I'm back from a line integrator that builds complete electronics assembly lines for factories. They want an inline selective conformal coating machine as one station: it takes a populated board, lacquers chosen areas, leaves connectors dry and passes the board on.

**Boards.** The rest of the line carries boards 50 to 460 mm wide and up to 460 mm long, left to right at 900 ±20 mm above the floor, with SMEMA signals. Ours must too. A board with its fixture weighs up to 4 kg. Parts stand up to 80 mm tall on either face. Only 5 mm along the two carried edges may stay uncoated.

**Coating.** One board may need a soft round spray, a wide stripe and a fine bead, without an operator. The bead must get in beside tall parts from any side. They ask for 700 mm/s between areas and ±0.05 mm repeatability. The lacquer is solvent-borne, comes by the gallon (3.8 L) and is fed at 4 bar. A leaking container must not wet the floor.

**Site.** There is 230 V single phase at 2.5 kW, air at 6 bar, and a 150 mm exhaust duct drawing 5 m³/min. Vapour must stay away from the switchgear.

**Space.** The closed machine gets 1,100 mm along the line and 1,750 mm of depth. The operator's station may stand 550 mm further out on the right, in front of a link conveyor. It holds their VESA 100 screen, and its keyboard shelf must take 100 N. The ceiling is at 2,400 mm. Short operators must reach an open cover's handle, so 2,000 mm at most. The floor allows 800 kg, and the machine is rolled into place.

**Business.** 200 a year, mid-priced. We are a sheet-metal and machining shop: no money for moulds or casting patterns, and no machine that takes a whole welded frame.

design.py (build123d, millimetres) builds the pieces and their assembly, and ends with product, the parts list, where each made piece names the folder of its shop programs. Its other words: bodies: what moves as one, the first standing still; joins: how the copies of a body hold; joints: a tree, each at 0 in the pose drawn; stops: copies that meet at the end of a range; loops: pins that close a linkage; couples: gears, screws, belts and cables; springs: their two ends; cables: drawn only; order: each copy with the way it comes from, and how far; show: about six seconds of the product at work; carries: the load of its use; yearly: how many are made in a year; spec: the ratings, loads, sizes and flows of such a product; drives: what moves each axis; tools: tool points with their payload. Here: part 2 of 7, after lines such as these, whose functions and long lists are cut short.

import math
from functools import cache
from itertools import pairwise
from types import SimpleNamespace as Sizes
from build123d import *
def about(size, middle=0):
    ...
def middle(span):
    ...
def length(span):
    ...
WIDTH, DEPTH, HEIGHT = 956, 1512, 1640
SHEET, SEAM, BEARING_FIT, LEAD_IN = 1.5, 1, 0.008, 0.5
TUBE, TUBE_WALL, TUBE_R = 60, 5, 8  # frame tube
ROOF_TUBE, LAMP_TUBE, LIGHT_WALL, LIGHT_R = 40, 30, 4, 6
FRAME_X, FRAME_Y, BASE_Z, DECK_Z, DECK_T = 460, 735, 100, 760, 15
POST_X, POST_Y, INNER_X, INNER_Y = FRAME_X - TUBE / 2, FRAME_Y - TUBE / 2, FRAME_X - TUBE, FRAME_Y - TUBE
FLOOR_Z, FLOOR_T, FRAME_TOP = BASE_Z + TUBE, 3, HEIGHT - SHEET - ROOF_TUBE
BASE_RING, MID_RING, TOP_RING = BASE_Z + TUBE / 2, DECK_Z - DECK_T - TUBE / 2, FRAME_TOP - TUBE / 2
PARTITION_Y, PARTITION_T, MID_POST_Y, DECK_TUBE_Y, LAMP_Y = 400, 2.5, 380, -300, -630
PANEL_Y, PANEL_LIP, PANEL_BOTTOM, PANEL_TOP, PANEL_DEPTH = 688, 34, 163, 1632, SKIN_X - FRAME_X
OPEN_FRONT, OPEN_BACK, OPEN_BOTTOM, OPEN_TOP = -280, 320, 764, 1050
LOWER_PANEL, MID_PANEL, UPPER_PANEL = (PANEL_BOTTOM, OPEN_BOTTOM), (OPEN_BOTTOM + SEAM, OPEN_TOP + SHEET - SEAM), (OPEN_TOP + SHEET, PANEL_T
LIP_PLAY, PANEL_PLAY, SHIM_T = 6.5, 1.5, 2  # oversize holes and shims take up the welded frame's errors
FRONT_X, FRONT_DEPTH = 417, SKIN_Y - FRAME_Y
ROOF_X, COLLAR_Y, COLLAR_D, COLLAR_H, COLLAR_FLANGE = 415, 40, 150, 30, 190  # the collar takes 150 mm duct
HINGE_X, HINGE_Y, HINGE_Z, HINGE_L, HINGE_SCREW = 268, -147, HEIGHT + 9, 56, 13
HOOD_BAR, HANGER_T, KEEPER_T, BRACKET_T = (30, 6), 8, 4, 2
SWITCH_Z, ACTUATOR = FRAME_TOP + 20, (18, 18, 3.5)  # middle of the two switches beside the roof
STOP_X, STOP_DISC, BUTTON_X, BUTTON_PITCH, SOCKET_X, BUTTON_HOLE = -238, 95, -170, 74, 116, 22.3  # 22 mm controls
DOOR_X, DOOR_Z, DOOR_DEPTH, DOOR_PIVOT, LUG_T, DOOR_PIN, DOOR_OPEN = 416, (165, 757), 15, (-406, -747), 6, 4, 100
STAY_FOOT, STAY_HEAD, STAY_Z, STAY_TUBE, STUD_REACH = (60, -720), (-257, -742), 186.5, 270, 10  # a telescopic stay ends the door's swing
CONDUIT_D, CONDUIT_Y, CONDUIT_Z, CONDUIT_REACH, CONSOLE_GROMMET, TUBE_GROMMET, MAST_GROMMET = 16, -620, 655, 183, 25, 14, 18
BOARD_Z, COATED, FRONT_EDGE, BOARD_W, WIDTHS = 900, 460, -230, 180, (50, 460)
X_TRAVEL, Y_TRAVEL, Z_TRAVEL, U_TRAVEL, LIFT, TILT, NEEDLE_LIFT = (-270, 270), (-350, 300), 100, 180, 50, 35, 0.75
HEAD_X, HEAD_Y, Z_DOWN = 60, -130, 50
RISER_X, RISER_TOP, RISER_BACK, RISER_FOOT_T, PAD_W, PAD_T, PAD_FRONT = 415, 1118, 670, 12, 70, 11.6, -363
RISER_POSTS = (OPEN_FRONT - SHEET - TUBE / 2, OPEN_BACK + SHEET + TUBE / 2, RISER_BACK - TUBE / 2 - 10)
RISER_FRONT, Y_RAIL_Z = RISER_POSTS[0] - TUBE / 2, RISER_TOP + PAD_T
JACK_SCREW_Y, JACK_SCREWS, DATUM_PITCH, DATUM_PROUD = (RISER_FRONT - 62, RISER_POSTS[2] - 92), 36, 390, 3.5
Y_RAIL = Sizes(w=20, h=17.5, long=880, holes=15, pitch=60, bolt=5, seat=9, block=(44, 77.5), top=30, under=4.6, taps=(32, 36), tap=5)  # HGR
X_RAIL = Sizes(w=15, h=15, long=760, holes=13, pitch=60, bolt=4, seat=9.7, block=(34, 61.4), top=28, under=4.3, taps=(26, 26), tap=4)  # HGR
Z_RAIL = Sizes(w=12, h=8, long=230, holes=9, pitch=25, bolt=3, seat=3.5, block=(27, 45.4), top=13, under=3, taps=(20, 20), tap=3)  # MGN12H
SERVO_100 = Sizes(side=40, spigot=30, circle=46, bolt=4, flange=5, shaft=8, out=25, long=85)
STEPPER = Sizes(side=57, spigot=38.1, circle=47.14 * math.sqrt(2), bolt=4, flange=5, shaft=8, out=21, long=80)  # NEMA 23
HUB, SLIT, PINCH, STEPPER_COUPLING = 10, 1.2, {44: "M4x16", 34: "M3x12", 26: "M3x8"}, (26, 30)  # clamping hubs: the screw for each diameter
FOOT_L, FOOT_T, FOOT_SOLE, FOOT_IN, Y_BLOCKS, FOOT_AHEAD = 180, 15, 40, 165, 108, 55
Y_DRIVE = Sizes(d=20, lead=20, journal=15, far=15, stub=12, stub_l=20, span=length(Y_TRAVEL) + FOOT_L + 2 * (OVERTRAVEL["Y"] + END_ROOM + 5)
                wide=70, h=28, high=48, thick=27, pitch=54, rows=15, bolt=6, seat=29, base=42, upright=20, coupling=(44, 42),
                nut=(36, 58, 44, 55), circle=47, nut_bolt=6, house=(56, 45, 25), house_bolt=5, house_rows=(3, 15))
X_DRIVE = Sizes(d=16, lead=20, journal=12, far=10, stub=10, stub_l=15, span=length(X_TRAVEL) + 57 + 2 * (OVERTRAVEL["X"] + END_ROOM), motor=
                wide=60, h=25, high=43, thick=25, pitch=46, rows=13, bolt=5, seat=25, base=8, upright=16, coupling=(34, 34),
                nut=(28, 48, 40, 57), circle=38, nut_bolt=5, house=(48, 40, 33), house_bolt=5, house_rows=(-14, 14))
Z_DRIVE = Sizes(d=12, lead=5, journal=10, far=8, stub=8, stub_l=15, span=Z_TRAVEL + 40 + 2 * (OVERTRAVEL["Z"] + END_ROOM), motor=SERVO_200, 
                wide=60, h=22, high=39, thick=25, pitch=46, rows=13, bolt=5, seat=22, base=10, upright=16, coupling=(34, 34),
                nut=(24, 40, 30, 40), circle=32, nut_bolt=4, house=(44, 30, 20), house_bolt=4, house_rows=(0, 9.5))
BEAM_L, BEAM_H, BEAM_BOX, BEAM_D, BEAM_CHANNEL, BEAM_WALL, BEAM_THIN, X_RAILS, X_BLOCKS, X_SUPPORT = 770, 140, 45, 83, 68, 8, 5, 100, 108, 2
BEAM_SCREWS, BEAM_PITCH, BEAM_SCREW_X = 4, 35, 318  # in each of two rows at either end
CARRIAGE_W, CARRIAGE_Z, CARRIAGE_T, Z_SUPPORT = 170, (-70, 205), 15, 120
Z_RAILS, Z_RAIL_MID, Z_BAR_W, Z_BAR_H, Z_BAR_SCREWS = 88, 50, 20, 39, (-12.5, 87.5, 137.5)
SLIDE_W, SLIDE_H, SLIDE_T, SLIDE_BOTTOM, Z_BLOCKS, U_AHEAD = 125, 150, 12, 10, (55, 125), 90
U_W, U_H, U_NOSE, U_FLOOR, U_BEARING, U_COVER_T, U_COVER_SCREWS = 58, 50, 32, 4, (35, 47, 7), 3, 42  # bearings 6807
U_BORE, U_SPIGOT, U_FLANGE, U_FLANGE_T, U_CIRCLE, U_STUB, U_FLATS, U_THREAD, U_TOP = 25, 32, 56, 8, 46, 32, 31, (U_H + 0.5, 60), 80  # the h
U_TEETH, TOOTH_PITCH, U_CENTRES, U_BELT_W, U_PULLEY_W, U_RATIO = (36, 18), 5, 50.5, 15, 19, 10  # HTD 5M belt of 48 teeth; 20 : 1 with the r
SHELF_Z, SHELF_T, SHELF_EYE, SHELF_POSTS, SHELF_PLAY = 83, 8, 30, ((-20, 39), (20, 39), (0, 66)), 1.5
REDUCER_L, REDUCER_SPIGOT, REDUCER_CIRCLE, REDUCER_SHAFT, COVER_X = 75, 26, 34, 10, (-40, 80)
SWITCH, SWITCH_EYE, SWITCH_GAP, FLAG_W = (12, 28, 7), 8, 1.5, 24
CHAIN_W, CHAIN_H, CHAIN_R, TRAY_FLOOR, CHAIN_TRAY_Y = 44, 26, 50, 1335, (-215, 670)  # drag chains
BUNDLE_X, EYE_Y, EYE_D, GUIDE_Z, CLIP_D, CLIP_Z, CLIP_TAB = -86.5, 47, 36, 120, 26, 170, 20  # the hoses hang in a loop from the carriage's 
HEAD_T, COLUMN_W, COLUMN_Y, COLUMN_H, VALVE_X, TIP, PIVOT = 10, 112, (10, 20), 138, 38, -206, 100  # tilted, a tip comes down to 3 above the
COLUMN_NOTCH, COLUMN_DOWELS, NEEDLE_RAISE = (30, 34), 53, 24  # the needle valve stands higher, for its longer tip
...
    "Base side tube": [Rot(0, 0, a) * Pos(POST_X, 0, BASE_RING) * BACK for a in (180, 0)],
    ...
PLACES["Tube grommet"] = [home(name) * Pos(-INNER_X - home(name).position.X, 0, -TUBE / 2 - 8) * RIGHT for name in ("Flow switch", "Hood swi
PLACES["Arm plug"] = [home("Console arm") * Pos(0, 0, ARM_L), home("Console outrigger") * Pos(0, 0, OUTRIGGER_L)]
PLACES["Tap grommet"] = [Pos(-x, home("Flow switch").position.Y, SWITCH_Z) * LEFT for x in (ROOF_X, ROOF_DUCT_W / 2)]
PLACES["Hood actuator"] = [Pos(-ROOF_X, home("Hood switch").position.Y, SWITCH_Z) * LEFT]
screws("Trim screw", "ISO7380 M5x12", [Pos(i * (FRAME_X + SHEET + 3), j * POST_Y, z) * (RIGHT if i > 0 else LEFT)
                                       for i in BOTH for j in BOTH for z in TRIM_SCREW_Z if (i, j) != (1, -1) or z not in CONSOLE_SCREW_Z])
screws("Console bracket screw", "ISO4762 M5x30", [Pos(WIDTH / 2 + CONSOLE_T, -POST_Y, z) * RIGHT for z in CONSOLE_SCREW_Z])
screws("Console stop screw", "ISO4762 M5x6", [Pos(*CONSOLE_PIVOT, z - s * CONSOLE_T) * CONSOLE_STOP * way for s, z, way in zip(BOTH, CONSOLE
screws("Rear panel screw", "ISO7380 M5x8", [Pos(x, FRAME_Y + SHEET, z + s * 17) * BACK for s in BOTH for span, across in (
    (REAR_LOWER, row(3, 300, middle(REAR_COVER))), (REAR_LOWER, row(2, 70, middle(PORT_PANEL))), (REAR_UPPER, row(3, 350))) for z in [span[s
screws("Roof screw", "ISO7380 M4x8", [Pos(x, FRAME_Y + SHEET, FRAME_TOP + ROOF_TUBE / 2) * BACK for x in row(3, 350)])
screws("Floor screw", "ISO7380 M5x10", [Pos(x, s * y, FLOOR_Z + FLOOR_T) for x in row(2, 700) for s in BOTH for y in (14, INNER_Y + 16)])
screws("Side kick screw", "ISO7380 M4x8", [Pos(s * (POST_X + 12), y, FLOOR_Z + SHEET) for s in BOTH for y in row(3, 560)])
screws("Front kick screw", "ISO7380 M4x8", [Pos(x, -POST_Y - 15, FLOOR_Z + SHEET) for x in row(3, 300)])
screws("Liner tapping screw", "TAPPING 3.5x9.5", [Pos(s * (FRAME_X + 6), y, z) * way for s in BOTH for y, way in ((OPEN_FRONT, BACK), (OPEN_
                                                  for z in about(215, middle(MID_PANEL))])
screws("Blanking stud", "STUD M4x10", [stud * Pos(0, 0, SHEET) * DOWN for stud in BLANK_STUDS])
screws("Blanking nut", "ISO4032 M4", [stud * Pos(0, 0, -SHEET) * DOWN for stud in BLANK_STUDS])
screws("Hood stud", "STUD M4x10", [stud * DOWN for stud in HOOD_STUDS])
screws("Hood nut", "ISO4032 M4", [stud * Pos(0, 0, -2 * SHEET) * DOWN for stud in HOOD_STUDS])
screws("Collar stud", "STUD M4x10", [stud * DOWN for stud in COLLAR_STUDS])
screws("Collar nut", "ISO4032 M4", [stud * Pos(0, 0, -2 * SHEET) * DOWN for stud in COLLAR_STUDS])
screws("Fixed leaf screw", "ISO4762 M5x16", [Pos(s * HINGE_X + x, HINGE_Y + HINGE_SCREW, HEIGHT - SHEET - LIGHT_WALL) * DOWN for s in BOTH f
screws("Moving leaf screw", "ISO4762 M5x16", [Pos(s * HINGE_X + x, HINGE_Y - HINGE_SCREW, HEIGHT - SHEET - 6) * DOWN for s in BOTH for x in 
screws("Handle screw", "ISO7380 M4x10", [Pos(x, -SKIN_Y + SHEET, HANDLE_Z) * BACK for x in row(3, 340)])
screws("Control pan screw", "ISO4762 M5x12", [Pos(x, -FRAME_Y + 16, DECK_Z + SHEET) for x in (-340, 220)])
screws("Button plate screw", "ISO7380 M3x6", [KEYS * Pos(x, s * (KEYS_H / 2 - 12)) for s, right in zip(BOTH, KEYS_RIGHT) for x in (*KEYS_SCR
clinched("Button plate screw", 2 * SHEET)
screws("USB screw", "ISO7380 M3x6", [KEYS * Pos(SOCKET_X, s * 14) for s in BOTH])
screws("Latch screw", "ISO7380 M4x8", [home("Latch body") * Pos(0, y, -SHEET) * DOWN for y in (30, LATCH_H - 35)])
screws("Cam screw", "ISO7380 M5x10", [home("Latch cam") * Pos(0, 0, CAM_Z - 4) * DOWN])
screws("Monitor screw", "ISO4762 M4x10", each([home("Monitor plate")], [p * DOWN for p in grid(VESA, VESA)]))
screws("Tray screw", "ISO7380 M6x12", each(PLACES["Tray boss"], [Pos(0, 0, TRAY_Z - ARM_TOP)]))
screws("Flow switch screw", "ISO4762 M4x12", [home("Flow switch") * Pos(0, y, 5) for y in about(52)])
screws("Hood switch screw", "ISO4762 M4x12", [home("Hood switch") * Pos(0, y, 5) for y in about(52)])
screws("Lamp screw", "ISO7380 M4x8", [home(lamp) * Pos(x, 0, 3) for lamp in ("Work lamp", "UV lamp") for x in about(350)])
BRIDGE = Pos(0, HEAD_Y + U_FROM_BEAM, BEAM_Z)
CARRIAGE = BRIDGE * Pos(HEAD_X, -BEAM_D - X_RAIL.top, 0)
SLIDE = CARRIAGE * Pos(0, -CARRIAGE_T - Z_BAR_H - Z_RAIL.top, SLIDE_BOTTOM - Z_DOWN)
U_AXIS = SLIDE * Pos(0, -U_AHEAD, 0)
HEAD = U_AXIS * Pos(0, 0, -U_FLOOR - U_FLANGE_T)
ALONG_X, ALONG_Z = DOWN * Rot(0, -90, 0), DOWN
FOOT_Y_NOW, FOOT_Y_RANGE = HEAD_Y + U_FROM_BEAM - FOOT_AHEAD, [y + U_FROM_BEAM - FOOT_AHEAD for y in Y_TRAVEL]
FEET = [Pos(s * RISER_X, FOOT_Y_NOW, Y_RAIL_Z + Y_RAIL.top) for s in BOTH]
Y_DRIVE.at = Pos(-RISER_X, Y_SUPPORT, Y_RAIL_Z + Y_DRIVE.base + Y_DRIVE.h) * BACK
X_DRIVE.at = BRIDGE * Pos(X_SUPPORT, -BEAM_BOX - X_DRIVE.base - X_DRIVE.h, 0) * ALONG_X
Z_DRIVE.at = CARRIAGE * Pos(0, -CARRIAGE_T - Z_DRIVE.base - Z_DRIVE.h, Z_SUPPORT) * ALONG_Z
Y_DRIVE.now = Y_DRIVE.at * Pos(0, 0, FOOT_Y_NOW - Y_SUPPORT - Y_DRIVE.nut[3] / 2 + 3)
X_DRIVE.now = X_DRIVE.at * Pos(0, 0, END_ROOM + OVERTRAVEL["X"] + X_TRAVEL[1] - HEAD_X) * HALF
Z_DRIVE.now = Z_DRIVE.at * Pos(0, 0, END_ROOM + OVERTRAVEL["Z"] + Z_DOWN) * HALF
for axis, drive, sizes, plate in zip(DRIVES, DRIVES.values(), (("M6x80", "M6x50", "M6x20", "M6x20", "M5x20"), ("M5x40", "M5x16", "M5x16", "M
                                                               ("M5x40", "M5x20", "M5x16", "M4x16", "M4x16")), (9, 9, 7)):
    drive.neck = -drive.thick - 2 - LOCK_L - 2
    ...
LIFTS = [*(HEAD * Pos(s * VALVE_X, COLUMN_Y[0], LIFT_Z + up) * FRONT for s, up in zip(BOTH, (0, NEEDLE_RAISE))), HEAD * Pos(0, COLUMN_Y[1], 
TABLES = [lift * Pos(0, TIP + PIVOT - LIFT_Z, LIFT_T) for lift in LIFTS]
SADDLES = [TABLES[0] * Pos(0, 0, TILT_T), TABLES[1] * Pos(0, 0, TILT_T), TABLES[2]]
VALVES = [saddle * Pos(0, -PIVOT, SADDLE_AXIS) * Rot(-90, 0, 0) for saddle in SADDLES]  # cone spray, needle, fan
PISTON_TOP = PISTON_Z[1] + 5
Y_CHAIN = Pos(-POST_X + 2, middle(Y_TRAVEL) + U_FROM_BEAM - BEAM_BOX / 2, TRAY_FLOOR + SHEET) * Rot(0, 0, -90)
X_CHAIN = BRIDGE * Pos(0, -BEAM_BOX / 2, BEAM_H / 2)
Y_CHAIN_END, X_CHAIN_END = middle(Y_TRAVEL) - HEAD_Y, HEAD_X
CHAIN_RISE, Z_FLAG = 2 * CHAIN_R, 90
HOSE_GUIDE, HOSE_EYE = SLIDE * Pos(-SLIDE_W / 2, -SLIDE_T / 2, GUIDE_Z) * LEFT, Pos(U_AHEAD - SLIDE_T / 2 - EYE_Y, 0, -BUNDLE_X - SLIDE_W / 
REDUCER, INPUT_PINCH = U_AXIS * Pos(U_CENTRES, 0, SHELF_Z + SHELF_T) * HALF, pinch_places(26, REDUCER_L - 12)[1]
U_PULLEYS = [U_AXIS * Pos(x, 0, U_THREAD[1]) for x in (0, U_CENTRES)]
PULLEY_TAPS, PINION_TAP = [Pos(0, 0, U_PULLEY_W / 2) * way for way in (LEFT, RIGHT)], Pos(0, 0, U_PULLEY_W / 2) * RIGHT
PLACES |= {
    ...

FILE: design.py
    "Y block": [Pos(s * RISER_X, y, Y_RAIL_Z) * BACK for s in BOTH for y in about(Y_BLOCKS, FOOT_Y_NOW)],
    "Y rail cover": [Pos(s * (RISER_X - PAD_W / 2), middle(FOOT_Y_RANGE), RISER_TOP + PAD_T / 2) * (LEFT if s > 0 else RIGHT) for s in BOTH],
    "Y buffer": [Y_DRIVE.at * Pos(0, -Y_DRIVE.h - 6, 0), Y_DRIVE.at * Pos(0, -Y_DRIVE.h - 6, Y_DRIVE.span) * DOWN],
    "Left bridge foot": [FEET[0]],
    "Right bridge foot": [FEET[1]],
    "Bridge beam": [BRIDGE],
    "X rail": [BRIDGE * Pos(0, -BEAM_D, z) * ALONG_X for z in about(X_RAILS)],
    "X block": [BRIDGE * Pos(x, -BEAM_D, z) * ALONG_X for z in about(X_RAILS) for x in about(X_BLOCKS, HEAD_X)],
    "X buffer": [X_DRIVE.at, X_DRIVE.at * Pos(0, 0, X_DRIVE.span) * DOWN],
    "Carriage": [CARRIAGE],
    "Z rail bar": [CARRIAGE * Pos(x, -CARRIAGE_T, Z_RAIL_MID) for x in about(Z_RAILS)],
    "Z rail": [CARRIAGE * Pos(x, -CARRIAGE_T - Z_BAR_H, Z_RAIL_MID) * ALONG_Z for x in about(Z_RAILS)],
    "Z block": [SLIDE * Pos(x, Z_RAIL.top, z) * ALONG_Z for x in about(Z_RAILS) for z in Z_BLOCKS],
    "Z buffer": [Z_DRIVE.at, Z_DRIVE.at * Pos(0, 0, Z_DRIVE.span) * DOWN],
    "Z slide": [SLIDE],
    "Y switch": [Pos(RISER_X + PAD_W / 2 - SWITCH[0] / 2, y, Y_RAIL_Z) for y in limits("Y", FOOT_Y_RANGE, SWITCH_EYE)],
    "X switch": [BRIDGE * Pos(x, 9 - BEAM_D, BEAM_H / 2) * Rot(0, 0, 90) for x in limits("X", X_TRAVEL, -SWITCH_EYE)],
    "Z switch": [CARRIAGE * Pos((Z_RAILS + Z_BAR_W) / 2, -CARRIAGE_T - Z_BAR_H / 2, SLIDE_BOTTOM + Z_FLAG - down) * RIGHT for down in limits("Z", (0, Z_TRAVEL), -SWITCH_EYE)],
    "U switch": [U_AXIS * Pos(-SWITCH_EYE, 39, 0) * Rot(0, 0, -90) * DOWN],
    "Y flag": [FEET[1] * Pos(PAD_W / 2, 0, FOOT_T / 2) * RIGHT],
    "X flag": [CARRIAGE * Pos(0, 0, BEAM_H / 2 + 22) * BACK],
    "Z flag": [SLIDE * Pos(SLIDE_W / 2, -SLIDE_T / 2, Z_FLAG) * RIGHT],
    "Chain tray": [Pos(-FRAME_X + 2, 0, TRAY_FLOOR)],
    "Drag chain end": [Y_CHAIN, Y_CHAIN * Pos(Y_CHAIN_END, 0, CHAIN_RISE), X_CHAIN, X_CHAIN * Pos(X_CHAIN_END, 0, CHAIN_RISE)],
    "Hose clip": [CARRIAGE * Pos(BUNDLE_X, -CARRIAGE_T, CLIP_Z) * FRONT],
    "Hose guide": [HOSE_GUIDE],
    "Eye grommet": [HOSE_GUIDE * HOSE_EYE * DOWN],
    "Y chain driver": [BRIDGE * Pos(-BEAM_L / 2, -BEAM_BOX / 2, BEAM_H / 2)],
    "X chain driver": [CARRIAGE * Pos(0, 0, BEAM_H / 2 + CHAIN_RISE)],
    "Head manifold": [CARRIAGE * Pos(0, 0, 133) * BACK * Rot(0, 0, 90)],
    "U housing": [U_AXIS],
    "U bearing outer ring": [U_AXIS * Pos(0, 0, z) for z in (U_FLOOR, U_H - U_BEARING[2])],
    "U bearing inner ring": [U_AXIS * Pos(0, 0, z) for z in (U_FLOOR, U_H - U_BEARING[2])],
    "U spacer": [U_AXIS * Pos(0, 0, U_FLOOR + U_BEARING[2])],
    "U bearing cover": [U_AXIS * Pos(0, 0, U_H)],
    "U shaft": [U_AXIS],
    "U lock nut": [U_AXIS * Pos(0, 0, U_H)],
    "U pulley": U_PULLEYS[:1],
    "U pinion": U_PULLEYS[1:],
    "U belt": [U_PULLEYS[0] * Pos(0, 0, (U_PULLEY_W - U_BELT_W) / 2)],
    "Shelf post": [U_AXIS * Pos(*xy, U_H) for xy in SHELF_POSTS],
    "Reducer shelf": [U_AXIS * Pos(0, 0, SHELF_Z)],
    "U reducer": [REDUCER],
    "U reducer output": [REDUCER],
    "U reducer input": [REDUCER],
    "U motor": [REDUCER * Pos(0, 0, REDUCER_L) * DOWN],
    "U motor rotor": [REDUCER * Pos(0, 0, REDUCER_L) * DOWN],
    "Head cover": [U_AXIS * Pos(0, -U_NOSE, 0)],
    "Head plate": [HEAD],
    "Head column": [HEAD * Pos(0, middle(COLUMN_Y), -HEAD_T)],
    "Lift body": LIFTS,
    "Lift table": LIFTS,
    "Tilt body": TABLES[:2],
    "Tilt table": TABLES[:2],
    "Valve saddle": SADDLES,
    "Valve clamp": SADDLES,
    **dict.fromkeys(("Valve body", "Valve tube", "Valve needle", "Valve piston", "Valve cap", "Valve preloader", "Valve cover"), VALVES),
    **dict.fromkeys(("Valve nozzle", "Cap nut"), VALVES[::2]),
    **dict.fromkeys(("Luer nozzle", "Luer needle", "Tip nut"), VALVES[1:2]),
    "Cone air cap": VALVES[:1],
    "Fan air cap": VALVES[2:],
    "Needle seal": each(VALVES, [Pos(0, 0, FLUID_Z + 3), Pos(0, 0, PISTON_Z[0] - 4)]),
    "Tube ring": each(VALVES, [Pos(0, 0, NOZZLE_H - GLAND[2] / 2), Pos(0, 0, VALVE_BODY[0] + GLAND[2] / 2)]),
    "Cover ring": each(VALVES, [Pos(0, 0, COVER_RING_Z)]),
    "Piston ring": each(VALVES, [Pos(0, 0, middle(PISTON_Z))]),
    "Damping pad": each(VALVES, [Pos(0, 0, PISTON_TOP)]),
    "Valve spring": each(VALVES, [Pos(0, 0, PISTON_Z[1])]),
    "Valve elbow": each(VALVES, [Pos(-PORT_FACE, 0, FLUID_Z) * LEFT * Rot(0, 0, -90), Pos(PORT_FACE, 0, AIR_Z) * RIGHT]),
    "Air cap elbow": each(VALVES[::2], [Pos(0, 1.1 - AIR_CAP_D / 2, AIR_CAP_PORT) * FRONT]),  # parallel to the tilt's axis, so that it never hangs below the tip
}
for axis, rail, size, block_size, grip in (("Y", Y_RAIL, "M5x20", "M5x14", 9), ("X", X_RAIL, "M4x16", "M4x14", 10), ("Z", Z_RAIL, "M3x10", "M3x10", 7)):
    screws(f"{axis} rail screw", f"ISO4762 {size}", each(PLACES[f"{axis} rail"], [Pos(0, rail.seat, z) * Rot(-90, 0, 0) for z in row(rail.holes, rail.pitch)]))
    screws(f"{axis} block screw", f"ISO4762 {block_size}", each(PLACES[f"{axis} block"], [Rot(-90, 0, 0) * p for p in grid(*rail.taps, rail.top + grip)]))
for axis in "YXZU":
    screws(f"{axis} switch screw", "ISO4762 M3x8", [place * Pos(0, -9, 3.5) for place in PLACES[f"{axis} switch"]])
screws("Y flag screw", "ISO7380 M3x8", [home("Y flag") * Pos(x, 0, SHEET) for x in about(12)])
screws("X flag screw", "ISO7380 M3x8", [home("X flag") * Pos(x, 0, SHEET) for x in about(12)])
screws("Z flag screw", "ISO7380 M3x8", [home("Z flag") * Pos(0, y, SHEET) for y in about(12)])
screws("Riser screw", "ISO4762 M10x25", [Pos(s * RISER_X + x, y, DECK_Z + RISER_FOOT_T) for s in BOTH for x in about(30) for y in (RISER_FRONT - 28, RISER_POSTS[1] + 62, RISER_POSTS[2] - 62)])
# Each riser is levelled on its jack screws and shimmed, until the pads lie in one plane within 0.05; its dowels' holes are then reamed to size.
# The left rail is pushed against three pins. The right rail is set parallel from it, and the right foot's blocks are tightened last.
screws("Jack screw", "ISO4026 M8x16", [Pos(s * RISER_X + x, y, DECK_Z + 16) for s in BOTH for y in JACK_SCREW_Y for x in about(JACK_SCREWS)])
dowels("Riser dowel", [Pos(s * RISER_X, y, DECK_Z) for s in BOTH for y in JACK_SCREW_Y], 8)
dowels("Rail datum", [Pos(-RISER_X - Y_RAIL.w / 2 - 2, y, Y_RAIL_Z + DATUM_PROUD - 5) for y in row(3, DATUM_PITCH, middle(FOOT_Y_RANGE))])
screws("Liner screw", "ISO7380 M4x8", [Pos(s * RISER_X, y, z) * way for s in BOTH for y, way in ((OPEN_FRONT, BACK), (OPEN_BACK, FRONT)) for z in (945, 1020)])
screws("Rail cover screw", "ISO7380 M4x8", each(PLACES["Y rail cover"], [Pos(x, 0, SHEET) for x in row(3, 360)]))
screws("Beam screw", "ISO4762 M6x16", [BRIDGE * Pos(s * x, y, -BEAM_H / 2 - 8.5) * DOWN for s in BOTH for x in row(BEAM_SCREWS, BEAM_PITCH, BEAM_SCREW_X) for y in (-16, 18 - BEAM_D)])
screws("Z bar screw", "ISO4762 M5x40", [CARRIAGE * Pos(x, -CARRIAGE_T - Z_BAR_H + 10, z) * FRONT for x in about(Z_RAILS) for z in Z_BAR_SCREWS])
dowels("Beam dowel", [BRIDGE * Pos(x, 1 - BEAM_D / 2, -BEAM_H / 2) for x in about((BEAM_SCREWS - 1) * BEAM_PITCH, -BEAM_SCREW_X)], 8)  # on the driven side only
dowels("Z bar dowel", [CARRIAGE * Pos(x, -CARRIAGE_T, z) * FRONT for x in about(Z_RAILS) for z in (12.5, 112.5)])
dowels("U housing dowel", [SLIDE * Pos(x, -SLIDE_T, U_H / 2) * FRONT for x in about(38)])
dowels("Flange dowel", [HEAD * Pos(0, -U_CIRCLE / 2) * DOWN])
dowels("Column dowel", [HEAD * Pos(x, middle(COLUMN_Y), -HEAD_T) * DOWN for x in about(COLUMN_DOWELS)])
dowels("Valve dowel", each(SADDLES, [Pos(0, 0, SADDLE_AXIS - VALVE_D / 2 - 0.5)]))  # a valve goes back to the same height and angle
screws("Chain tray screw", "ISO7380 M5x10", [Pos(-POST_X, y, FRAME_TOP - TUBE - SHEET) * DOWN for y in row(3, 340, middle(CHAIN_TRAY_Y))])
screws("Y chain screw", "ISO7380 M3x6", [Y_CHAIN * Pos(0, y, 3) for y in about(20)])
screws("Y chain end screw", "ISO7380 M3x8", [Y_CHAIN * Pos(Y_CHAIN_END, y, CHAIN_RISE + 3) for y in about(20)])
screws("X chain screw", "ISO7380 M3x8", [X_CHAIN * Pos(0, y, 3) for y in about(20)])
screws("X chain end screw", "ISO7380 M3x8", [X_CHAIN * Pos(X_CHAIN_END, y, CHAIN_RISE + 3) for y in about(20)])
for name, sheet in (("Y chain", SHEET), ("Y chain end", BRACKET_T), ("X chain end", BRACKET_T)):
    clinched(f"{name} screw", 3 + sheet)
screws("Y driver screw", "ISO4762 M4x8", [home("Y chain driver") * Pos(22, y, 2) for y in about(20)])
screws("X driver screw", "ISO4762 M4x10", [home("X chain driver") * Pos(x, 2, 20) * BACK for x in about(20)])
screws("Manifold screw", "ISO4762 M4x10", [home("Head manifold") * Pos(0, y, 2) for y in about(140 + 12)])
screws("U housing screw", "ISO4762 M5x20", [SLIDE * Pos(x, -6, z) * BACK for x in about(38) for z in (10, U_H - 10)])
screws("Shelf screw", "ISO4762 M5x50", [U_AXIS * Pos(*xy, SHELF_Z + SHELF_T) for xy in SHELF_POSTS])
screws("U cover screw", "ISO4762 M4x10", each([U_AXIS], grid(U_COVER_SCREWS, U_COVER_SCREWS, U_H + U_COVER_T)))
screws("Reducer screw", "ISO7380 M4x16", [REDUCER * place * DOWN for place in ring(REDUCER_CIRCLE + 2, 4, z=-SHELF_T)])
screws("U pulley screw", "ISO4026 M4x10", [U_PULLEYS[0] * place * Pos(0, 0, U_FLATS / 2 + 10) for place in PULLEY_TAPS])
screws("U pinion screw", "ISO4026 M4x6", [U_PULLEYS[1] * PINION_TAP * Pos(0, 0, REDUCER_SHAFT / 2 - 0.5 + 6)])
screws("Hose clip screw", "ISO7380 M4x10", [home("Hose clip") * Pos(CLIP_TAB, 0, SHEET)])
screws("Reducer hub screw", "ISO4762 M3x8", [REDUCER * INPUT_PINCH])
screws("Hose guide screw", "ISO7380 M3x8", [home("Hose guide") * Pos(0, y, 2) for y in (-26, -12)])
screws("U motor screw", "ISO4762 M4x12", [home("U motor") * place * DOWN for place in ring(SERVO_100.circle, 4, z=-SERVO_100.flange)])
screws("Head cover screw", "ISO7380 M4x8", [U_AXIS * Pos(x, -U_NOSE - SHEET, 22) * FRONT for x in about(40)])
screws("Head plate screw", "ISO4762 M5x12", [HEAD * place * DOWN for place in ring(U_CIRCLE, 4, z=-4.5)])
screws("Column screw", "ISO4762 M5x16", [HEAD * Pos(-36, middle(COLUMN_Y), -5)])
screws("U flag screw", "ISO4762 M5x20", [HEAD * Pos(36, middle(COLUMN_Y), -SWITCH_GAP)])  # this one's head stands proud, and is U's home flag
screws("Lift screw", "ISO4762 M4x16", [lift * place * DOWN for lift in LIFTS for place in grid(*LIFT_TAPS, -length(COLUMN_Y))])
screws("Tilt screw", "ISO4762 M3x20", each(TABLES[:2], grid(*TILT_TAPS, 14.5)))
screws("Saddle screw", "ISO4762 M3x8", each(SADDLES, [Pos(x, 0, 3.5) for x in about(SADDLE_TAPS)]))
screws("Clamp screw", "ISO4762 M4x25", each(SADDLES, [Pos(x, 0, CLAMP_TOP) for x in about(CLAMP_TAPS)]))
screws("Valve cap screw", "ISO4762 M2.5x10", each(VALVES, ring(CAP_CIRCLE, 4, z=VALVE_BODY[1] + 4)))
screws("Stroke screw", "ISO4026 M4x30", each(VALVES, [Pos(0, 0, PISTON_TOP + 3 + NEEDLE_LIFT + 30)]))
screws("Stroke nut", "ISO4035 M4", each(VALVES, [Pos(0, 0, CAP_TOP + PRELOADER_HEAD)]))

# The conveyor: the front rail stands, the rear one moves.
RAILS = [Pos(0, FRONT_EDGE, BOARD_Z) * FRONT, Pos(0, FRONT_EDGE + BOARD_W, BOARD_Z) * BACK]
HANDS, SHAFT_DROP = (1, -1), SHAFT_Z - BOARD_Z
FRONT_END_Y = FRONT_EDGE - RAIL_PLATE[1]
MOTOR_Y = FRONT_END_Y - END_T - SPACER_L
IDLERS = [rail * Pos(s * x, y, 0) for rail, s in zip(RAILS, HANDS) for x, y, _ in WHEELS[:3]]
SPROCKETS = [rail * Pos(s * HEX_X, SHAFT_DROP, 0) for rail, s in zip(RAILS, HANDS)]
STEPPERS = [Pos(x, MOTOR_Y, SHAFT_Z) * BACK for x in (HEX_X, WIDTH_SCREW_X)]
CLAMPS = [rail * Pos(0, CLAMP_TOP_Y, RAIL_PLATE[1]) for rail in RAILS]
CLAMP_CYLINDERS = each(CLAMPS, [Pos(x, 0) for x in about(CLAMP_JACKS)])
STOPS = [clamp * Pos(s * (COATED + JACK_W) / 2, 0) for clamp, s in zip(CLAMPS, HANDS)]  # one on each rail, so that the board stops square
SENSOR_BRACKETS = [RAILS[0] * Pos(x, SENSOR_Y, RAIL_PLATE[1]) for x in SENSOR_X]
SENSOR_SLOPE = Pos(0, 0, SHEET) * Rot(-SENSOR_LEAN, 0, 0)
TENSIONER = Pos(0, ROLLER_Y, SHAFT_Z + ROLLER_UP) * BACK
PARK = Pos(PARK_X, Y_TRAVEL[0]) * Rot(0, 0, PARK_U) * Pos(-HEAD_X, -HEAD_Y)
CUP_XY = [*((PARK * valve).position for valve in VALVES), Vector(PARK_X, Y_TRAVEL[0])]
PLACES |= {
    "Front left bracket": [Pos(0, FRONT_END_Y, SHAFT_Z) * BACK * Pos(middle(END_X), 0)],
    "Front right bracket": [Pos(0, FRONT_END_Y, SHAFT_Z) * BACK * Pos(-middle(END_X), 0)],
    "Rear left bracket": [Pos(0, REAR_END_Y, SHAFT_Z) * FRONT * Pos(-middle(END_X), 0)],
    "Rear right bracket": [Pos(0, REAR_END_Y, SHAFT_Z) * FRONT * Pos(middle(END_X), 0)],
    "Front rail plate": RAILS[:1],
    "Rear rail plate": RAILS[1:],
    "Wear strip": [rail * Pos(0, -(PIN_D + LINK_H + STRIP_H) / 2, 0) for rail in RAILS],
    "Cover lip": [rail * Pos(0, RAIL_TOP, RAIL_PLATE[1] / 2) * Rot(-90, 0, 0) for rail in RAILS],
    "Entry guide": each(RAILS, [Pos(0, RAIL_TOP - ENTRY_T / 2) * Rot(0, 0, a) for a in (0, 180)]),
    "Entry ledge": each(RAILS, [Pos(0, RAIL_TOP - ENTRY_T - LIP_T / 2) * Rot(0, 0, a) for a in (0, 180)]),
    "Front chain": RAILS[:1],
    "Rear chain": RAILS[1:],
    "Idler": IDLERS,
    "Idler hub": IDLERS,
    "Drive sprocket": SPROCKETS,
    "Sprocket bearing outer ring": each(SPROCKETS, [Pos(0, 0, RAIL_PLATE[0])]),
    "Sprocket bearing inner ring": each(SPROCKETS, [Pos(0, 0, RAIL_PLATE[0])]),
    "Hexagon shaft": [STEPPERS[0] * Pos(0, 0, STEPPER.out + 2)],
    "Shaft bearing outer ring": [Pos(HEX_X, REAR_END_Y, SHAFT_Z) * BACK],
    "Shaft bearing inner ring": [Pos(HEX_X, REAR_END_Y, SHAFT_Z) * BACK],
    "Guide shaft": [Pos(s * GUIDE_X, FRONT_END_Y - 9.5, SHAFT_Z) * BACK for s in BOTH],
    "Ball bush": [RAILS[1] * Pos(s * GUIDE_X, SHAFT_DROP, RAIL_PLATE[1]) for s in BOTH],
    "Width buffer": [Pos(s * GUIDE_X, REAR_END_Y, SHAFT_Z) * FRONT for s in BOTH],
    "Width sleeve": [Pos(s * GUIDE_X, FRONT_EDGE - RAIL_PLATE[0], SHAFT_Z) * BACK for s in BOTH],
    "Width screw": [Pos(s * WIDTH_SCREW_X, FRONT_END_Y, SHAFT_Z) * BACK for s in BOTH],
    "Width nut": [RAILS[1] * Pos(-s * WIDTH_SCREW_X, SHAFT_DROP, RAIL_PLATE[1]) for s in BOTH],
    "Width switch": [Pos(WIDTH_SWITCH_X, y, DECK_Z) for y in limits("width", [FRONT_EDGE + w + RAIL_PLATE[1] + FLAG_W / 2 for w in WIDTHS], SWITCH_EYE)[::2]],
    "Width flag": [RAILS[1] * Pos(-WIDTH_FLAG_X, WIDTH_FLAG_Z - BOARD_Z, RAIL_PLATE[1])],
    **dict.fromkeys(("Screw bearing outer ring", "Screw bearing inner ring"), [Pos(s * WIDTH_SCREW_X, y, SHAFT_Z) * BACK for s in BOTH for y in (FRONT_END_Y - 8, REAR_END_Y)]),
    "Pulley": [Pos(s * WIDTH_SCREW_X, PULLEY_Y, SHAFT_Z) * BACK for s in BOTH],
    "Width belt": [Pos(0, PULLEY_Y + 2, SHAFT_Z) * BACK],
    "Belt roller": [TENSIONER],
    "Belt roller stud": [TENSIONER],
    "Roller spacer": [TENSIONER * Pos(0, 0, -SHEET) * DOWN],
    "Belt guard": [Pos(0, REAR_END_Y, DECK_Z + END_H)],
    "Belt guard front": [Pos(0, ROLLER_Y, DECK_Z + END_H) * FRONT],
    "Stepper": STEPPERS,
    "Stepper rotor": STEPPERS,
    "Stepper spacer": each(STEPPERS, ring(STEPPER.circle, 4)),
    "Conveyor coupling": [STEPPERS[0] * Pos(0, 0, 8)],
    "Width coupling": [STEPPERS[1] * Pos(0, 0, 8)],
    "Clamp cylinder": CLAMP_CYLINDERS,
    "Clamp piston": CLAMP_CYLINDERS,
    "Clamp bar": CLAMPS,
    "Stop cylinder": STOPS,
    "Stop piston": STOPS,
    "Stop finger": STOPS,
    "Sensor bracket": SENSOR_BRACKETS,
    "Board sensor": each(SENSOR_BRACKETS, [SENSOR_SLOPE * Pos(0, 13, -SHEET) * FLIP * Rot(0, 0, 90)]),
    "Circuit board": [Pos(BOARD_X, FRONT_EDGE + BOARD_W / 2, BOARD_Z)],
    "Spill pan": [Pos(0, middle(PAN_Y), DECK_Z)],
    "Pan end": [Pos(0, y, DECK_Z) * way for y, way in zip(PAN_Y, (FRONT, BACK))],
    "Vent collar": [Pos(x, VENT_Y, DECK_Z) for x in about(2 * VENT_X)],
    "Vent filter": [Pos(x, VENT_Y, DECK_Z + VENT_Z[1]) for x in about(2 * VENT_X)],
    "Vent grille": [Pos(x, VENT_Y, DECK_Z + VENT_Z[1] + 2 * SHEET - GRILLE_H) for x in about(2 * VENT_X)],
    "Plenum": [Pos(0, middle(PLENUM_Y), DECK_Z - DECK_T) * FLIP],
    "Plenum front end": [Pos(0, PLENUM_Y[0], DECK_Z - DECK_T - PLENUM_H) * FRONT],
    "Plenum rear end": [Pos(0, PLENUM_Y[1], DECK_Z - DECK_T - PLENUM_H) * BACK],
    "Duct flange": [Pos(0, middle(DUCT_Y), z) for z in (DECK_Z, DECK_Z + SHEET + DUCT_H)],
    "Duct front": [Pos(0, middle(DUCT_Y), DECK_Z + SHEET)],
    "Duct back": [Pos(0, DUCT_Y[1], DECK_Z + SHEET) * BACK],
    "Duct gasket": [Pos(0, middle(DUCT_Y), FRAME_TOP + 1 - (GASKET_GAP + GASKET_T) / 2)],  # drawn free; the roof squeezes it by a third
    "Roof duct": [Pos(0, middle(ROOF_DUCT_Y), HEIGHT - SHEET) * FLIP],
    "Cup stand": [Pos(PARK_X, middle(CUP_STAND_Y), DECK_Z)],
    "Cup": [Pos(p.X, p.Y, DECK_Z + CUP_STAND_H) for p in CUP_XY],

    "Deck grommet": [Pos(*hole, DECK_Z) for hole in (CABLE_HOLE, HOSE_HOLE, FRONT_HOLE)],
}
END_BOLT_Y = (FRONT_END_Y - END_T / 2, REAR_END_Y + END_T / 2)
screws("End bracket screw", "ISO4762 M6x70", [Pos(s * x, y, DECK_Z + END_H) for y in END_BOLT_Y for s in BOTH for x in END_BOLTS])
screws("Front plate screw", "ISO4762 M5x25", [Pos(s * x, FRONT_END_Y - END_T, SHAFT_Z + 23) * FRONT for s in BOTH for x in (GUIDE_X, -HEX_X)])
screws("Wear strip screw", "ISO4762 M3x16", each(PLACES["Wear strip"], [Pos(x, 0, 4) * DOWN for x in row(STRIP_SCREWS, STRIP_PITCH)]))
screws("Lip screw", "ISO7380 M4x12", each(RAILS, [Pos(x, RAIL_TOP + LIP_T, middle(RAIL_PLATE)) * Rot(-90, 0, 0) for x in (-430, -280, 280, 430)]))
screws("Entry screw", "ISO7380 M4x12", each(RAILS, [Pos(s * ENTRY_SCREW_X, RAIL_TOP + LIP_T, z) * Rot(-90, 0, 0) for s in BOTH for z in ENTRY_SCREW_Z]))
screws("Width switch screw", "ISO4762 M3x8", [place * Pos(0, -9, 3.5) for place in PLACES["Width switch"]])
screws("Width flag screw", "ISO7380 M3x8", [home("Width flag") * Pos(x, 0, SHEET) for x in about(12)])
screws("Idler screw", "ISO7380 M6x30", each(IDLERS, [Pos(0, 0, LINK_W[0]) * DOWN]))
screws("Idler nut", "ISO4032 M6", each(IDLERS, [Pos(0, 0, RAIL_PLATE[1])]))
screws("Bush screw", "ISO4762 M4x14", each(PLACES["Ball bush"], ring(38, 4, z=6)))
screws("Width nut screw", "ISO4762 M5x14", each(PLACES["Width nut"], ring(33, 2, 90, 6)))
screws("Pulley screw", "ISO4026 M4x6", each(PLACES["Pulley"], [Pos(0, 11.5, 17) * Rot(-90, 0, 0)]))
screws("Roller nut", "ISO4032 M6", [home("Roller spacer") * Pos(0, 0, ROLLER_SPACER_L)])
screws("Stepper screw", "ISO4762 M4x60", [motor * place * DOWN for motor in STEPPERS for place in ring(STEPPER.circle, 4, z=-STEPPER.flange)])
screws("Conveyor coupling screw", "ISO4762 M3x8", each(PLACES["Conveyor coupling"], pinch_places(*STEPPER_COUPLING)))
screws("Width coupling screw", "ISO4762 M3x8", each(PLACES["Width coupling"], pinch_places(*STEPPER_COUPLING)))
for use, places in (("Clamp", CLAMP_CYLINDERS), ("Stop", STOPS)):
    screws(f"{use} cylinder screw", "ISO4762 M4x25", each(places, [Pos(x, -JACK_PLATE - JACK_STROKE - JACK_L + 6, JACK_T) for x in about(JACK_BOLTS)]))
screws("Clamp bar screw", "ISO7380 M3x6", each(CLAMP_CYLINDERS, [Pos(x, SHEET, JACK_T / 2) * Rot(-90, 0, 0) for x in about(JACK_TAPS)]))
screws("Stop finger screw", "ISO7380 M3x6", each(STOPS, [Pos(x, BRACKET_T, JACK_T / 2) * Rot(-90, 0, 0) for x in about(JACK_TAPS)]))
screws("Sensor bracket screw", "ISO7380 M3x8", each(SENSOR_BRACKETS, [Pos(x, -50, SHEET) for x in about(16)]))
screws("Board sensor screw", "ISO7380 M3x8", [place * Pos(0, -9, 3.5) for place in PLACES["Board sensor"]])
clinched("Board sensor screw", 3.5 + SHEET)
screws("Plenum screw", "ISO7380 M5x12", [Pos(x, y, DECK_Z - DECK_T - SHEET) * DOWN for x in about(PLENUM_W + 28) for y in row(3, 330, middle(PLENUM_Y) - 20)])
screws("Duct screw", "ISO7380 M5x12", [Pos(0, middle(DUCT_Y), DECK_Z + SHEET) * place for place in grid(DUCT_W + 30, 36)])
screws("Cup stand screw", "ISO7380 M5x12", [home("Cup stand") * place for place in grid(CUP_STAND_W + 28, 120, SHEET)])

# Electrics behind the partition, air and fluid in front of it. The fan blows clean air into the rear bay and the plenum draws from the front one,
# so that no vapour reaches the switchgear; the partition's edges are caulked, and the cables' ways out of its bay are sealed.
PARTITION = Pos(0, PARTITION_Y, 0) * BACK
AIR = Pos(*AIR_PANEL, FLOOR_Z + FLOOR_T) * FRONT
IO = PARTITION * Pos(170, 255, STANDOFF - PARTITION_T)
BUND, BUND_FLOOR = Pos(middle(BUND_X), middle(BUND_Y), FLOOR_Z + FLOOR_T), FLOOR_Z + FLOOR_T + SHEET
REAR, PORTS = (home(name) * Pos(0, 0, FRONT_DEPTH) for name in ("Rear lower panel", "Port panel"))
PLACES |= {
    "Partition": [PARTITION],
    "Partition grommet": [Pos(PARTITION_HOLE[0], PARTITION_Y, PARTITION_HOLE[1]) * BACK],
    "Partition shim": [Pos(s * INNER_X, MID_POST_Y, 0) * way for s, way in zip(BOTH, (RIGHT, LEFT))],
    "Bay seal": [Pos(s * FRAME_X, MID_POST_Y, (PANEL_BOTTOM + DECK_Z - DECK_T) / 2) * way for s, way in zip(BOTH, (LEFT, RIGHT))],
    "Cable seal": [Pos(*CABLE_HOLE, DECK_Z + 1), Pos(PARTITION_HOLE[0], PARTITION_Y + 1, PARTITION_HOLE[1]) * BACK],
    "Bund": [BUND],
    "Bund end": [BUND * Pos(0, y) * way for y, way in zip(about(length(BUND_Y)), (FRONT, BACK))],
    **{name: [PARTITION * Pos(*xy) for xy in places] for name, (*_, places) in UNITS.items()},
    "DIN rail": [PARTITION * Pos(0, DIN_Z)],
    **{name: [PARTITION * Pos(x, DIN_Z) for x in places] for name, (*_, places) in DIN_UNITS.items()},
    "IO board": [IO],
    "IO standoff": each([IO], grid(*IO_HOLES, -STANDOFF)),
    "Air panel": [AIR],
    **{name: [AIR * Pos(*xy) for xy in places] for name, (*_, places) in AIR_UNITS.items()},
    "Scale": [Pos(*TANK, BUND_FLOOR)],
    "Lacquer tank": [Pos(*TANK, BUND_FLOOR + SCALE[1])],
    "Selector valve": [Pos(*TANK, BUND_FLOOR + SCALE[1]) * Pos(TANK_D / 4, 0, TANK_H + 8)],
    "Solvent tank": [Pos(*SOLVENT, BUND_FLOOR)],
    "Filter fan": [REAR * Pos(*FAN, -SHEET)],
    **{name: [PORTS * Pos(*xy) for xy in places] for name, places in REAR_PORTS.items()},
}
PLACES["Button nut"] = [KEYS * Pos(x, 0, -SHEET) * DOWN * Rot(0, 0, 30) for x in (STOP_X, *(BUTTON_X + k * BUTTON_PITCH for k in range(4)))]
PLACES["Port nut"] = [place * Pos(0, 0, -SHEET) * DOWN for name in REAR_PORTS for place in PLACES[name]]
screws("Partition screw", "ISO7380 M5x12", [Pos(s * (INNER_X - SHIM_T - PARTITION_T), MID_POST_Y, z) * (LEFT if s > 0 else RIGHT) for s in BOTH for z in PARTITION_SCREW_Z])
screws("Unit screw", "ISO4762 M4x8", [place * Pos(0, y, 2) for name, (_, h, *_) in UNITS.items() for place in PLACES[name] for y in about(h + 12)])
screws("DIN rail screw", "ISO7380 M4x6", [home("DIN rail") * Pos(x, 0, 1) for x in row(3, DIN_L / 2 - 12)])
screws("IO board screw", "ISO7380 M3x6", each([IO], grid(*IO_HOLES, IO_T)))
screws("Air panel screw", "ISO7380 M5x8", [AIR * Pos(x, AIR_PANEL_T, -40) * Rot(-90, 0, 0) for x in row(3, 130)])
screws("Air unit screw", "ISO4762 M4x8", [place * Pos(0, y, 2) for name, (_, h, *_) in AIR_UNITS.items() for place in PLACES[name] for y in about(h + 12)])
screws("Fan screw", "ISO7380 M4x10", each([home("Filter fan")], grid(FAN_SCREWS, FAN_SCREWS, SHEET)))
for name, grip in (("Unit", 2 + PARTITION_T), ("DIN rail", 1 + PARTITION_T), ("Air panel", AIR_PANEL_T + FLOOR_T), ("Air unit", 2 + AIR_PANEL_T)):
    clinched(f"{name} screw", grip)
screws("Belt guard screw", "ISO7380 M4x8", [Pos(s * (WIDTH_SCREW_X + 26), REAR_END_Y + END_T / 2, DECK_Z + END_H + SHEET) for s in BOTH])

# Earthing: a wire runs from a lug on each cover's own stud to a lug screwed to the frame, on spots kept free of paint. A lug's tail points to its -y.
FLANGE_X, EARTH_Y, BOND_Y, TUBE_UNDER = FRAME_X + 6.5, FRAME_Y - 16, 237, FRAME_TOP - TUBE
BONDS = {
    "Partition-1": (PARTITION * Pos(-350, 470), Pos(290, EARTH_Y, FLOOR_Z) * Rot(0, 0, -90)),
    "Port panel-1": (PORTS * Pos(-205, -20, -SHEET) * DOWN * Rot(0, 0, 90), Pos(330, EARTH_Y, FLOOR_Z) * Rot(0, 0, -90)),
    "Rear lower panel-1": (REAR * Pos(-120, 280, -SHEET) * DOWN * Rot(0, 0, -90), Pos(180, EARTH_Y, FLOOR_Z) * Rot(0, 0, 90)),
    **{f"{side} lower panel-1": (Pos(s * FLANGE_X, 600, PANEL_BOTTOM + SHEET) * HALF, Pos(s * 385, EARTH_Y, FLOOR_Z) * Rot(0, 0, -90 * s)) for s, side in zip(BOTH, ("Left", "Right"))},
    **{f"Upper panel-{k}": (turn * Pos(-FLANGE_X, -BOND_Y, UPPER_PANEL[0] + SHEET), turn * Pos(-POST_X, -BOND_Y, TUBE_UNDER) * Rot(0, 0, 90) * DOWN) for k, turn in ((1, UP), (2, HALF))},
    "Rear upper panel-1": (Pos(FRONT_X - SHEET, FRAME_Y + 9, 1450) * LEFT, Pos(300, POST_Y, TUBE_UNDER) * Rot(0, 0, -90) * DOWN),
    "Roof-1": (Pos(ROOF_X - SHEET, 400, SWITCH_Z) * LEFT * Rot(0, 0, 90), Pos(INNER_X, 480, TOP_RING) * LEFT * Rot(0, 0, 90)),
    "Door-1": (Pos(-330, DOOR_PIVOT[1], DOOR_Z[1] - SHEET) * Rot(0, 0, -90) * DOWN, Pos(-300, -630, DECK_Z - DECK_T) * HALF * DOWN),
    "Hood bar-1": (Pos(330, HINGE_Y - 17, HEIGHT - SHEET - HOOD_BAR[1]) * Rot(0, 0, -90) * DOWN, Pos(330, HINGE_Y + SEAM + ROOF_TUBE / 2, FRAME_TOP) * Rot(0, 0, -90) * DOWN),
}
STUDDED = list(BONDS)[:-1]  # the hood's lug is screwed to its bar
PLACES["Earth lug"], PLACES["Frame lug"] = map(list, zip(*BONDS.values()))
screws("Earth stud", "STUD M4x10", [BONDS[copy][0] * Pos(0, 0, -PARTITION_T if copy == "Partition-1" else -SHEET) for copy in STUDDED])
screws("Earth nut", "ISO4032 M4", [BONDS[copy][0] * Pos(0, 0, 1) for copy in STUDDED])
screws("Hood earth screw", "ISO4762 M4x6", [BONDS["Hood bar-1"][0] * Pos(0, 0, 1)])
screws("Frame earth screw", "ISO4762 M4x6", each(PLACES["Frame lug"], [Pos(0, 0, 1)]))


# ---- Features that the pieces share; each works on the part that is being built.
def outline(points, plane=Plane.XY):
    """A sketch through corners (u, v), or (u, v, radius) where they are rounded."""
    with BuildSketch(plane) as sketch:
        Polygon(*[p[:2] for p in points], align=None)
        for radius in {p[2] for p in points if len(p) > 2 and p[2]}:
            fillet([sketch.vertices().sort_by_distance(p[:2])[0] for p in points if p[2:] == (radius,)], radius)
    return sketch.sketch


def prism(points, axis, span, mode=Mode.ADD):
    """Extrudes an outline along an axis; its corners are (y, z), (x, z) or (x, y)."""
    plane, way = {"X": (Plane.YZ, Vector(1, 0, 0)), "Y": (Plane.XZ, Vector(0, 1, 0)), "Z": (Plane.XY, Vector(0, 0, 1))}[axis]
    extrude(outline(points, Plane(way * span[0], plane.x_dir, plane.z_dir)), length(span), dir=way, mode=mode)


def rect(u, v, radius=0):
    return [(u[0], v[0], radius), (u[1], v[0], radius), (u[1], v[1], radius), (u[0], v[1], radius)]


def slab(x, y, z, mode=Mode.ADD):
    with Locations((middle(x), middle(y), middle(z))):
        Box(length(x), length(y), length(z), mode=mode)


def rod(d, span, places=(UP,), mode=Mode.ADD):
    """Cylinders along the z of each place."""
    with Locations(*[place * Pos(0, 0, middle(span)) for place in places]):
        Cylinder(d / 2, length(span), mode=mode)


def bore(d, span, places=(UP,)):
    rod(d, span, places, CUT)


def seat(d, depth, places=(UP,)):
    """A bore that fits, down from each place, with a lead-in."""
    bore(d, (-depth, 0), places)
    with Locations(*[place * Pos(0, 0, -LEAD_IN / 2) for place in places]):
        Cone(d / 2, d / 2 + LEAD_IN, LEAD_IN, mode=CUT)


def hexagon(flats, span, mode=Mode.ADD):
    prism([(flats / math.sqrt(3) * math.cos(k * math.pi / 3), flats / math.sqrt(3) * math.sin(k * math.pi / 3)) for k in range(6)], "Z", span, mode)


def turned(profile, mode=Mode.ADD):
    """Revolves corners (diameter, z) about z."""
    revolve(outline([(p[0] / 2, *p[1:]) for p in profile], Plane.XZ), Axis.Z, mode=mode)


def folded(path, t=SHEET, r=None):
    """The section of a folded sheet: path is one face, the metal lies to its left, r is the inside radius."""
    r, points = r or t, [Vector(p) for p in path]
    ways = [(b - a).normalized() for a, b in pairwise(points)]
    lefts = [Vector(-way.Y, way.X) for way in ways]
    inner = [points[0] + lefts[0] * t, *(p + (a + b) * (t / (1 + a.dot(b))) for p, a, b in zip(points[1:], lefts, lefts[1:])), points[-1] + lefts[-1] * t]
    radii = [0, *(r + t if a.cross(b).Z > 0 else r for a, b in pairwise(ways)), 0]
    return [(p.X, p.Y, q) for p, q in zip(points, radii)] + [(p.X, p.Y, q and 2 * r + t - q) for p, q in zip(inner, radii)][::-1]


def tray(w, h, depth, lips=(0, 0), t=SHEET):
    """A sheet with its face at z = depth and four flanges down to z = 0; lips turn outward from the two at the ends of x."""
    ends = [[(s * (w / 2 + lip), t), (s * w / 2, t)] if lip else [(s * w / 2, 0)] for s, lip in zip(BOTH, lips)]
    prism(folded([*ends[1], (w / 2, depth), (-w / 2, depth), *ends[0][::-1]], t), "Y", about(h - 6 * t))
    prism(folded([(h / 2, 0), (h / 2, depth), (-h / 2, depth), (-h / 2, 0)], t), "X", about(w - 6 * t))


def tube(side, span, wall=TUBE_WALL, radius=TUBE_R):
    prism(rect(about(side), about(side), radius), "Z", span)
    prism(rect(about(side - 2 * wall), about(side - 2 * wall), radius - wall), "Z", span, CUT)


def trough(w, high, long):
    """A folded channel along y, open at the top."""
    prism(folded([(-w / 2, high), (-w / 2, 0), (w / 2, 0), (w / 2, high)]), "Y", about(long))


def trough_end(w, high):
    """The plate that is welded tight across a channel's end."""
    prism([(-w / 2, high), (-w / 2, 0, 2 * SHEET), (w / 2, 0, 2 * SHEET), (w / 2, high)], "Z", (0, SHEET))


def seen(piece, name):
    """The places of the copies of name, in the coordinates of piece."""
    return [home(piece).inverse() * place for place in PLACES[name]]


def meeting(part, places, reach):
    box = part.part.bounding_box()
    ends = [(p.position, (p * Pos(0, 0, -reach)).position) for p in places]
    return [p for p, (a, b) in zip(places, ends) if all(min(u, v) <= hi + 0.1 and max(u, v) >= lo - 0.1 for u, v, lo, hi in zip(a, b, box.min, box.max))]


def clear(part, piece, *names, sink=0, play=0):
    """Clearance holes for these screws, larger by play; sink counterbores so far above the heads' seats."""
    for name in names:
        d, long = thread_of(name)
        places = meeting(part, seen(piece, name), long)
        bore(METRIC[d][1] + play, (-long, 0), places)
        if sink:
            bore(METRIC[d][2] + 1, (0, sink), places)


def tap(part, piece, *names, through=0):
    """Tapped holes for these screws: blind, or so far past their tips as to go through."""
    for name in names:
        d, long = thread_of(name)
        pitch, places = METRIC[d][0], meeting(part, seen(piece, name), long)
        bore(d, (-long - (through or 2 * pitch), 0), places)
        if not through:
            bore(round(d - pitch, 1), (-long - 5 * pitch, 0), places)


def ream(part, piece, *names, tight=False, deep=7):
    """Holes for these dowels, in the piece that they are pressed into or in the one that they locate."""
    for name in names:
        long, pressed, sliding = DOWELS[thread_of(name)[0]]
        faces = meeting(part, [place * Pos(0, 0, long / 2) for place in seen(piece, name)], 0)
        bore(pressed if tight else sliding, (-deep, long / 2) if tight else (0, deep), faces)


def nut_holes(part, piece, *names):
    for name in names:
        bore(CLINCH_NUTS[SCREWS[name]][1], (-FLOOR_T, 0), meeting(part, seen(piece, name), 1))


def earth_hole(part, piece):
    bore(4, (0, PARTITION_T), meeting(part, seen(piece, "Earth stud"), -1))


# ---- Standard parts
@cache
def make_fastener(size):
    kind, sizes = size.split()
    with BuildPart() as part:
        if size in NUTS:
            d, flats, high = NUTS[size]
            hexagon(flats, (0, high))
            bore(d, (0, high))
        elif size in CLINCH_NUTS:
            d, shank, body, high = CLINCH_NUTS[size]
            turned([(d, -0.9), (shank, -0.9), (shank, 0), (body, 0), (body, high), (d, high)])
        else:
            d, long = map(float, sizes.lstrip("M").split("x"))
            if kind == "STUD":
                rod(d, (0, long))
            elif kind == "ISO2338":
                turned([(0, 0), (0.8 * d, 0), (d, 0.1 * d), (d, long - 0.1 * d), (0.8 * d, long), (0, long)])
            elif kind == "TAPPING":
                turned([(0, -long), (0.7, -long), (d, 2.8 - long), (d, 0), (6.6, 0), (6.6, 1.7), (4.5, 2.9), (0, 2.9)])
            elif kind == "ISO4026":
                rod(d, (-long, 0))
                hexagon(d / 2, (-d / 2, 0), CUT)
            elif kind == "ISO4762":
                head, key = METRIC[d][2:4]
                turned([(0, -long), (d, -long), (d, 0), (head, 0), (head, 0.9 * d), (0.9 * head, d), (0, d)])
                hexagon(key, (0.45 * d, d), CUT)
            else:
                head, key = METRIC[d][4:6]
                turned([(0, -long), (d, -long), (d, 0), (head, 0), (head, 0.08 * d), (0.9 * head, 0.22 * d), (0.45 * head, 0.55 * d), (0, 0.55 * d)])
                hexagon(key, (0.2 * d, 0.55 * d), CUT)
    return part.part


def make_ring(outer, inner, high):
    """A washer, spacer, bearing ring, pin or pad, standing on z = 0 (hanging from it if high is negative)."""
    with BuildPart() as part:
        rod(outer, sorted((0, high)))
        if inner:
            bore(inner, sorted((0, high)))
    return part.part


# ---- Frame: MIG-welded, then painted
def frame_tube(piece, span, *tapped, side=TUBE):
    with BuildPart() as part:
        tube(side, span, *((TUBE_WALL, TUBE_R) if side == TUBE else (LIGHT_WALL, LIGHT_R)))
        tap(part, piece, *tapped, through=3)
    return part.part


def make_post():
    return frame_tube("Post", (0, FRAME_TOP - BASE_Z), "Trim screw")


def make_mid_post():
    with BuildPart() as part:
        tube(TUBE, (0, MID_RING - TUBE / 2 - FLOOR_Z))
        bore(5, about(TUBE), [Pos(0, 0, z - FLOOR_Z) * RIGHT for z in PARTITION_SCREW_Z])
    return part.part


def make_base_side_tube():
    return frame_tube("Base side tube", about(2 * INNER_Y), "Side kick screw")


def make_deck_side_tube():
    return frame_tube("Deck side tube", about(2 * INNER_Y))


def make_left_top_tube():
    with BuildPart() as part:
        add(frame_tube("Left top tube", about(2 * INNER_Y), "Flow switch screw", "Hood switch screw", "Lamp screw", "Chain tray screw", "Frame earth screw"))
        bore(12, (-TUBE_WALL, 0), seen("Left top tube", "Flow switch") + seen("Left top tube", "Hood switch"))  # each switch's cable drops in and leaves sideways
        bore(TUBE_GROMMET, (-TUBE_WALL, 0), seen("Left top tube", "Tube grommet"))
    return part.part


def make_right_top_tube():
    return frame_tube("Right top tube", about(2 * INNER_Y), "Frame earth screw")


def make_base_front_tube():
    with BuildPart() as part:
        add(frame_tube("Base front tube", about(2 * INNER_X), "Floor screw", "Front kick screw"))
        bore(6, (FLOOR_Z - TUBE_WALL - 1 - STAY_Z, 0), seen("Base front tube", "Door stay foot stud"))
    return part.part


def make_base_rear_tube():
    return frame_tube("Base rear tube", about(2 * INNER_X), "Floor screw", "Rear panel screw", "Frame earth screw")


def make_base_cross_tube():
    return frame_tube("Base cross tube", about(2 * INNER_X), "Floor screw")


def make_deck_cross_tube():
    return frame_tube("Deck cross tube", about(2 * INNER_X))


def make_deck_rear_tube():
    return frame_tube("Deck rear tube", about(2 * INNER_X), "Rear panel screw")


def make_top_rear_tube():
    return frame_tube("Top rear tube", about(2 * INNER_X), "Rear panel screw", "Frame earth screw")


def make_roof_rear_tube():
    return frame_tube("Roof rear tube", about(2 * (ROOF_X - 2 * SHEET)), "Roof screw", side=ROOF_TUBE)


def make_lamp_tube():
    return frame_tube("Lamp tube", about(2 * INNER_X), "Lamp screw", side=LAMP_TUBE)
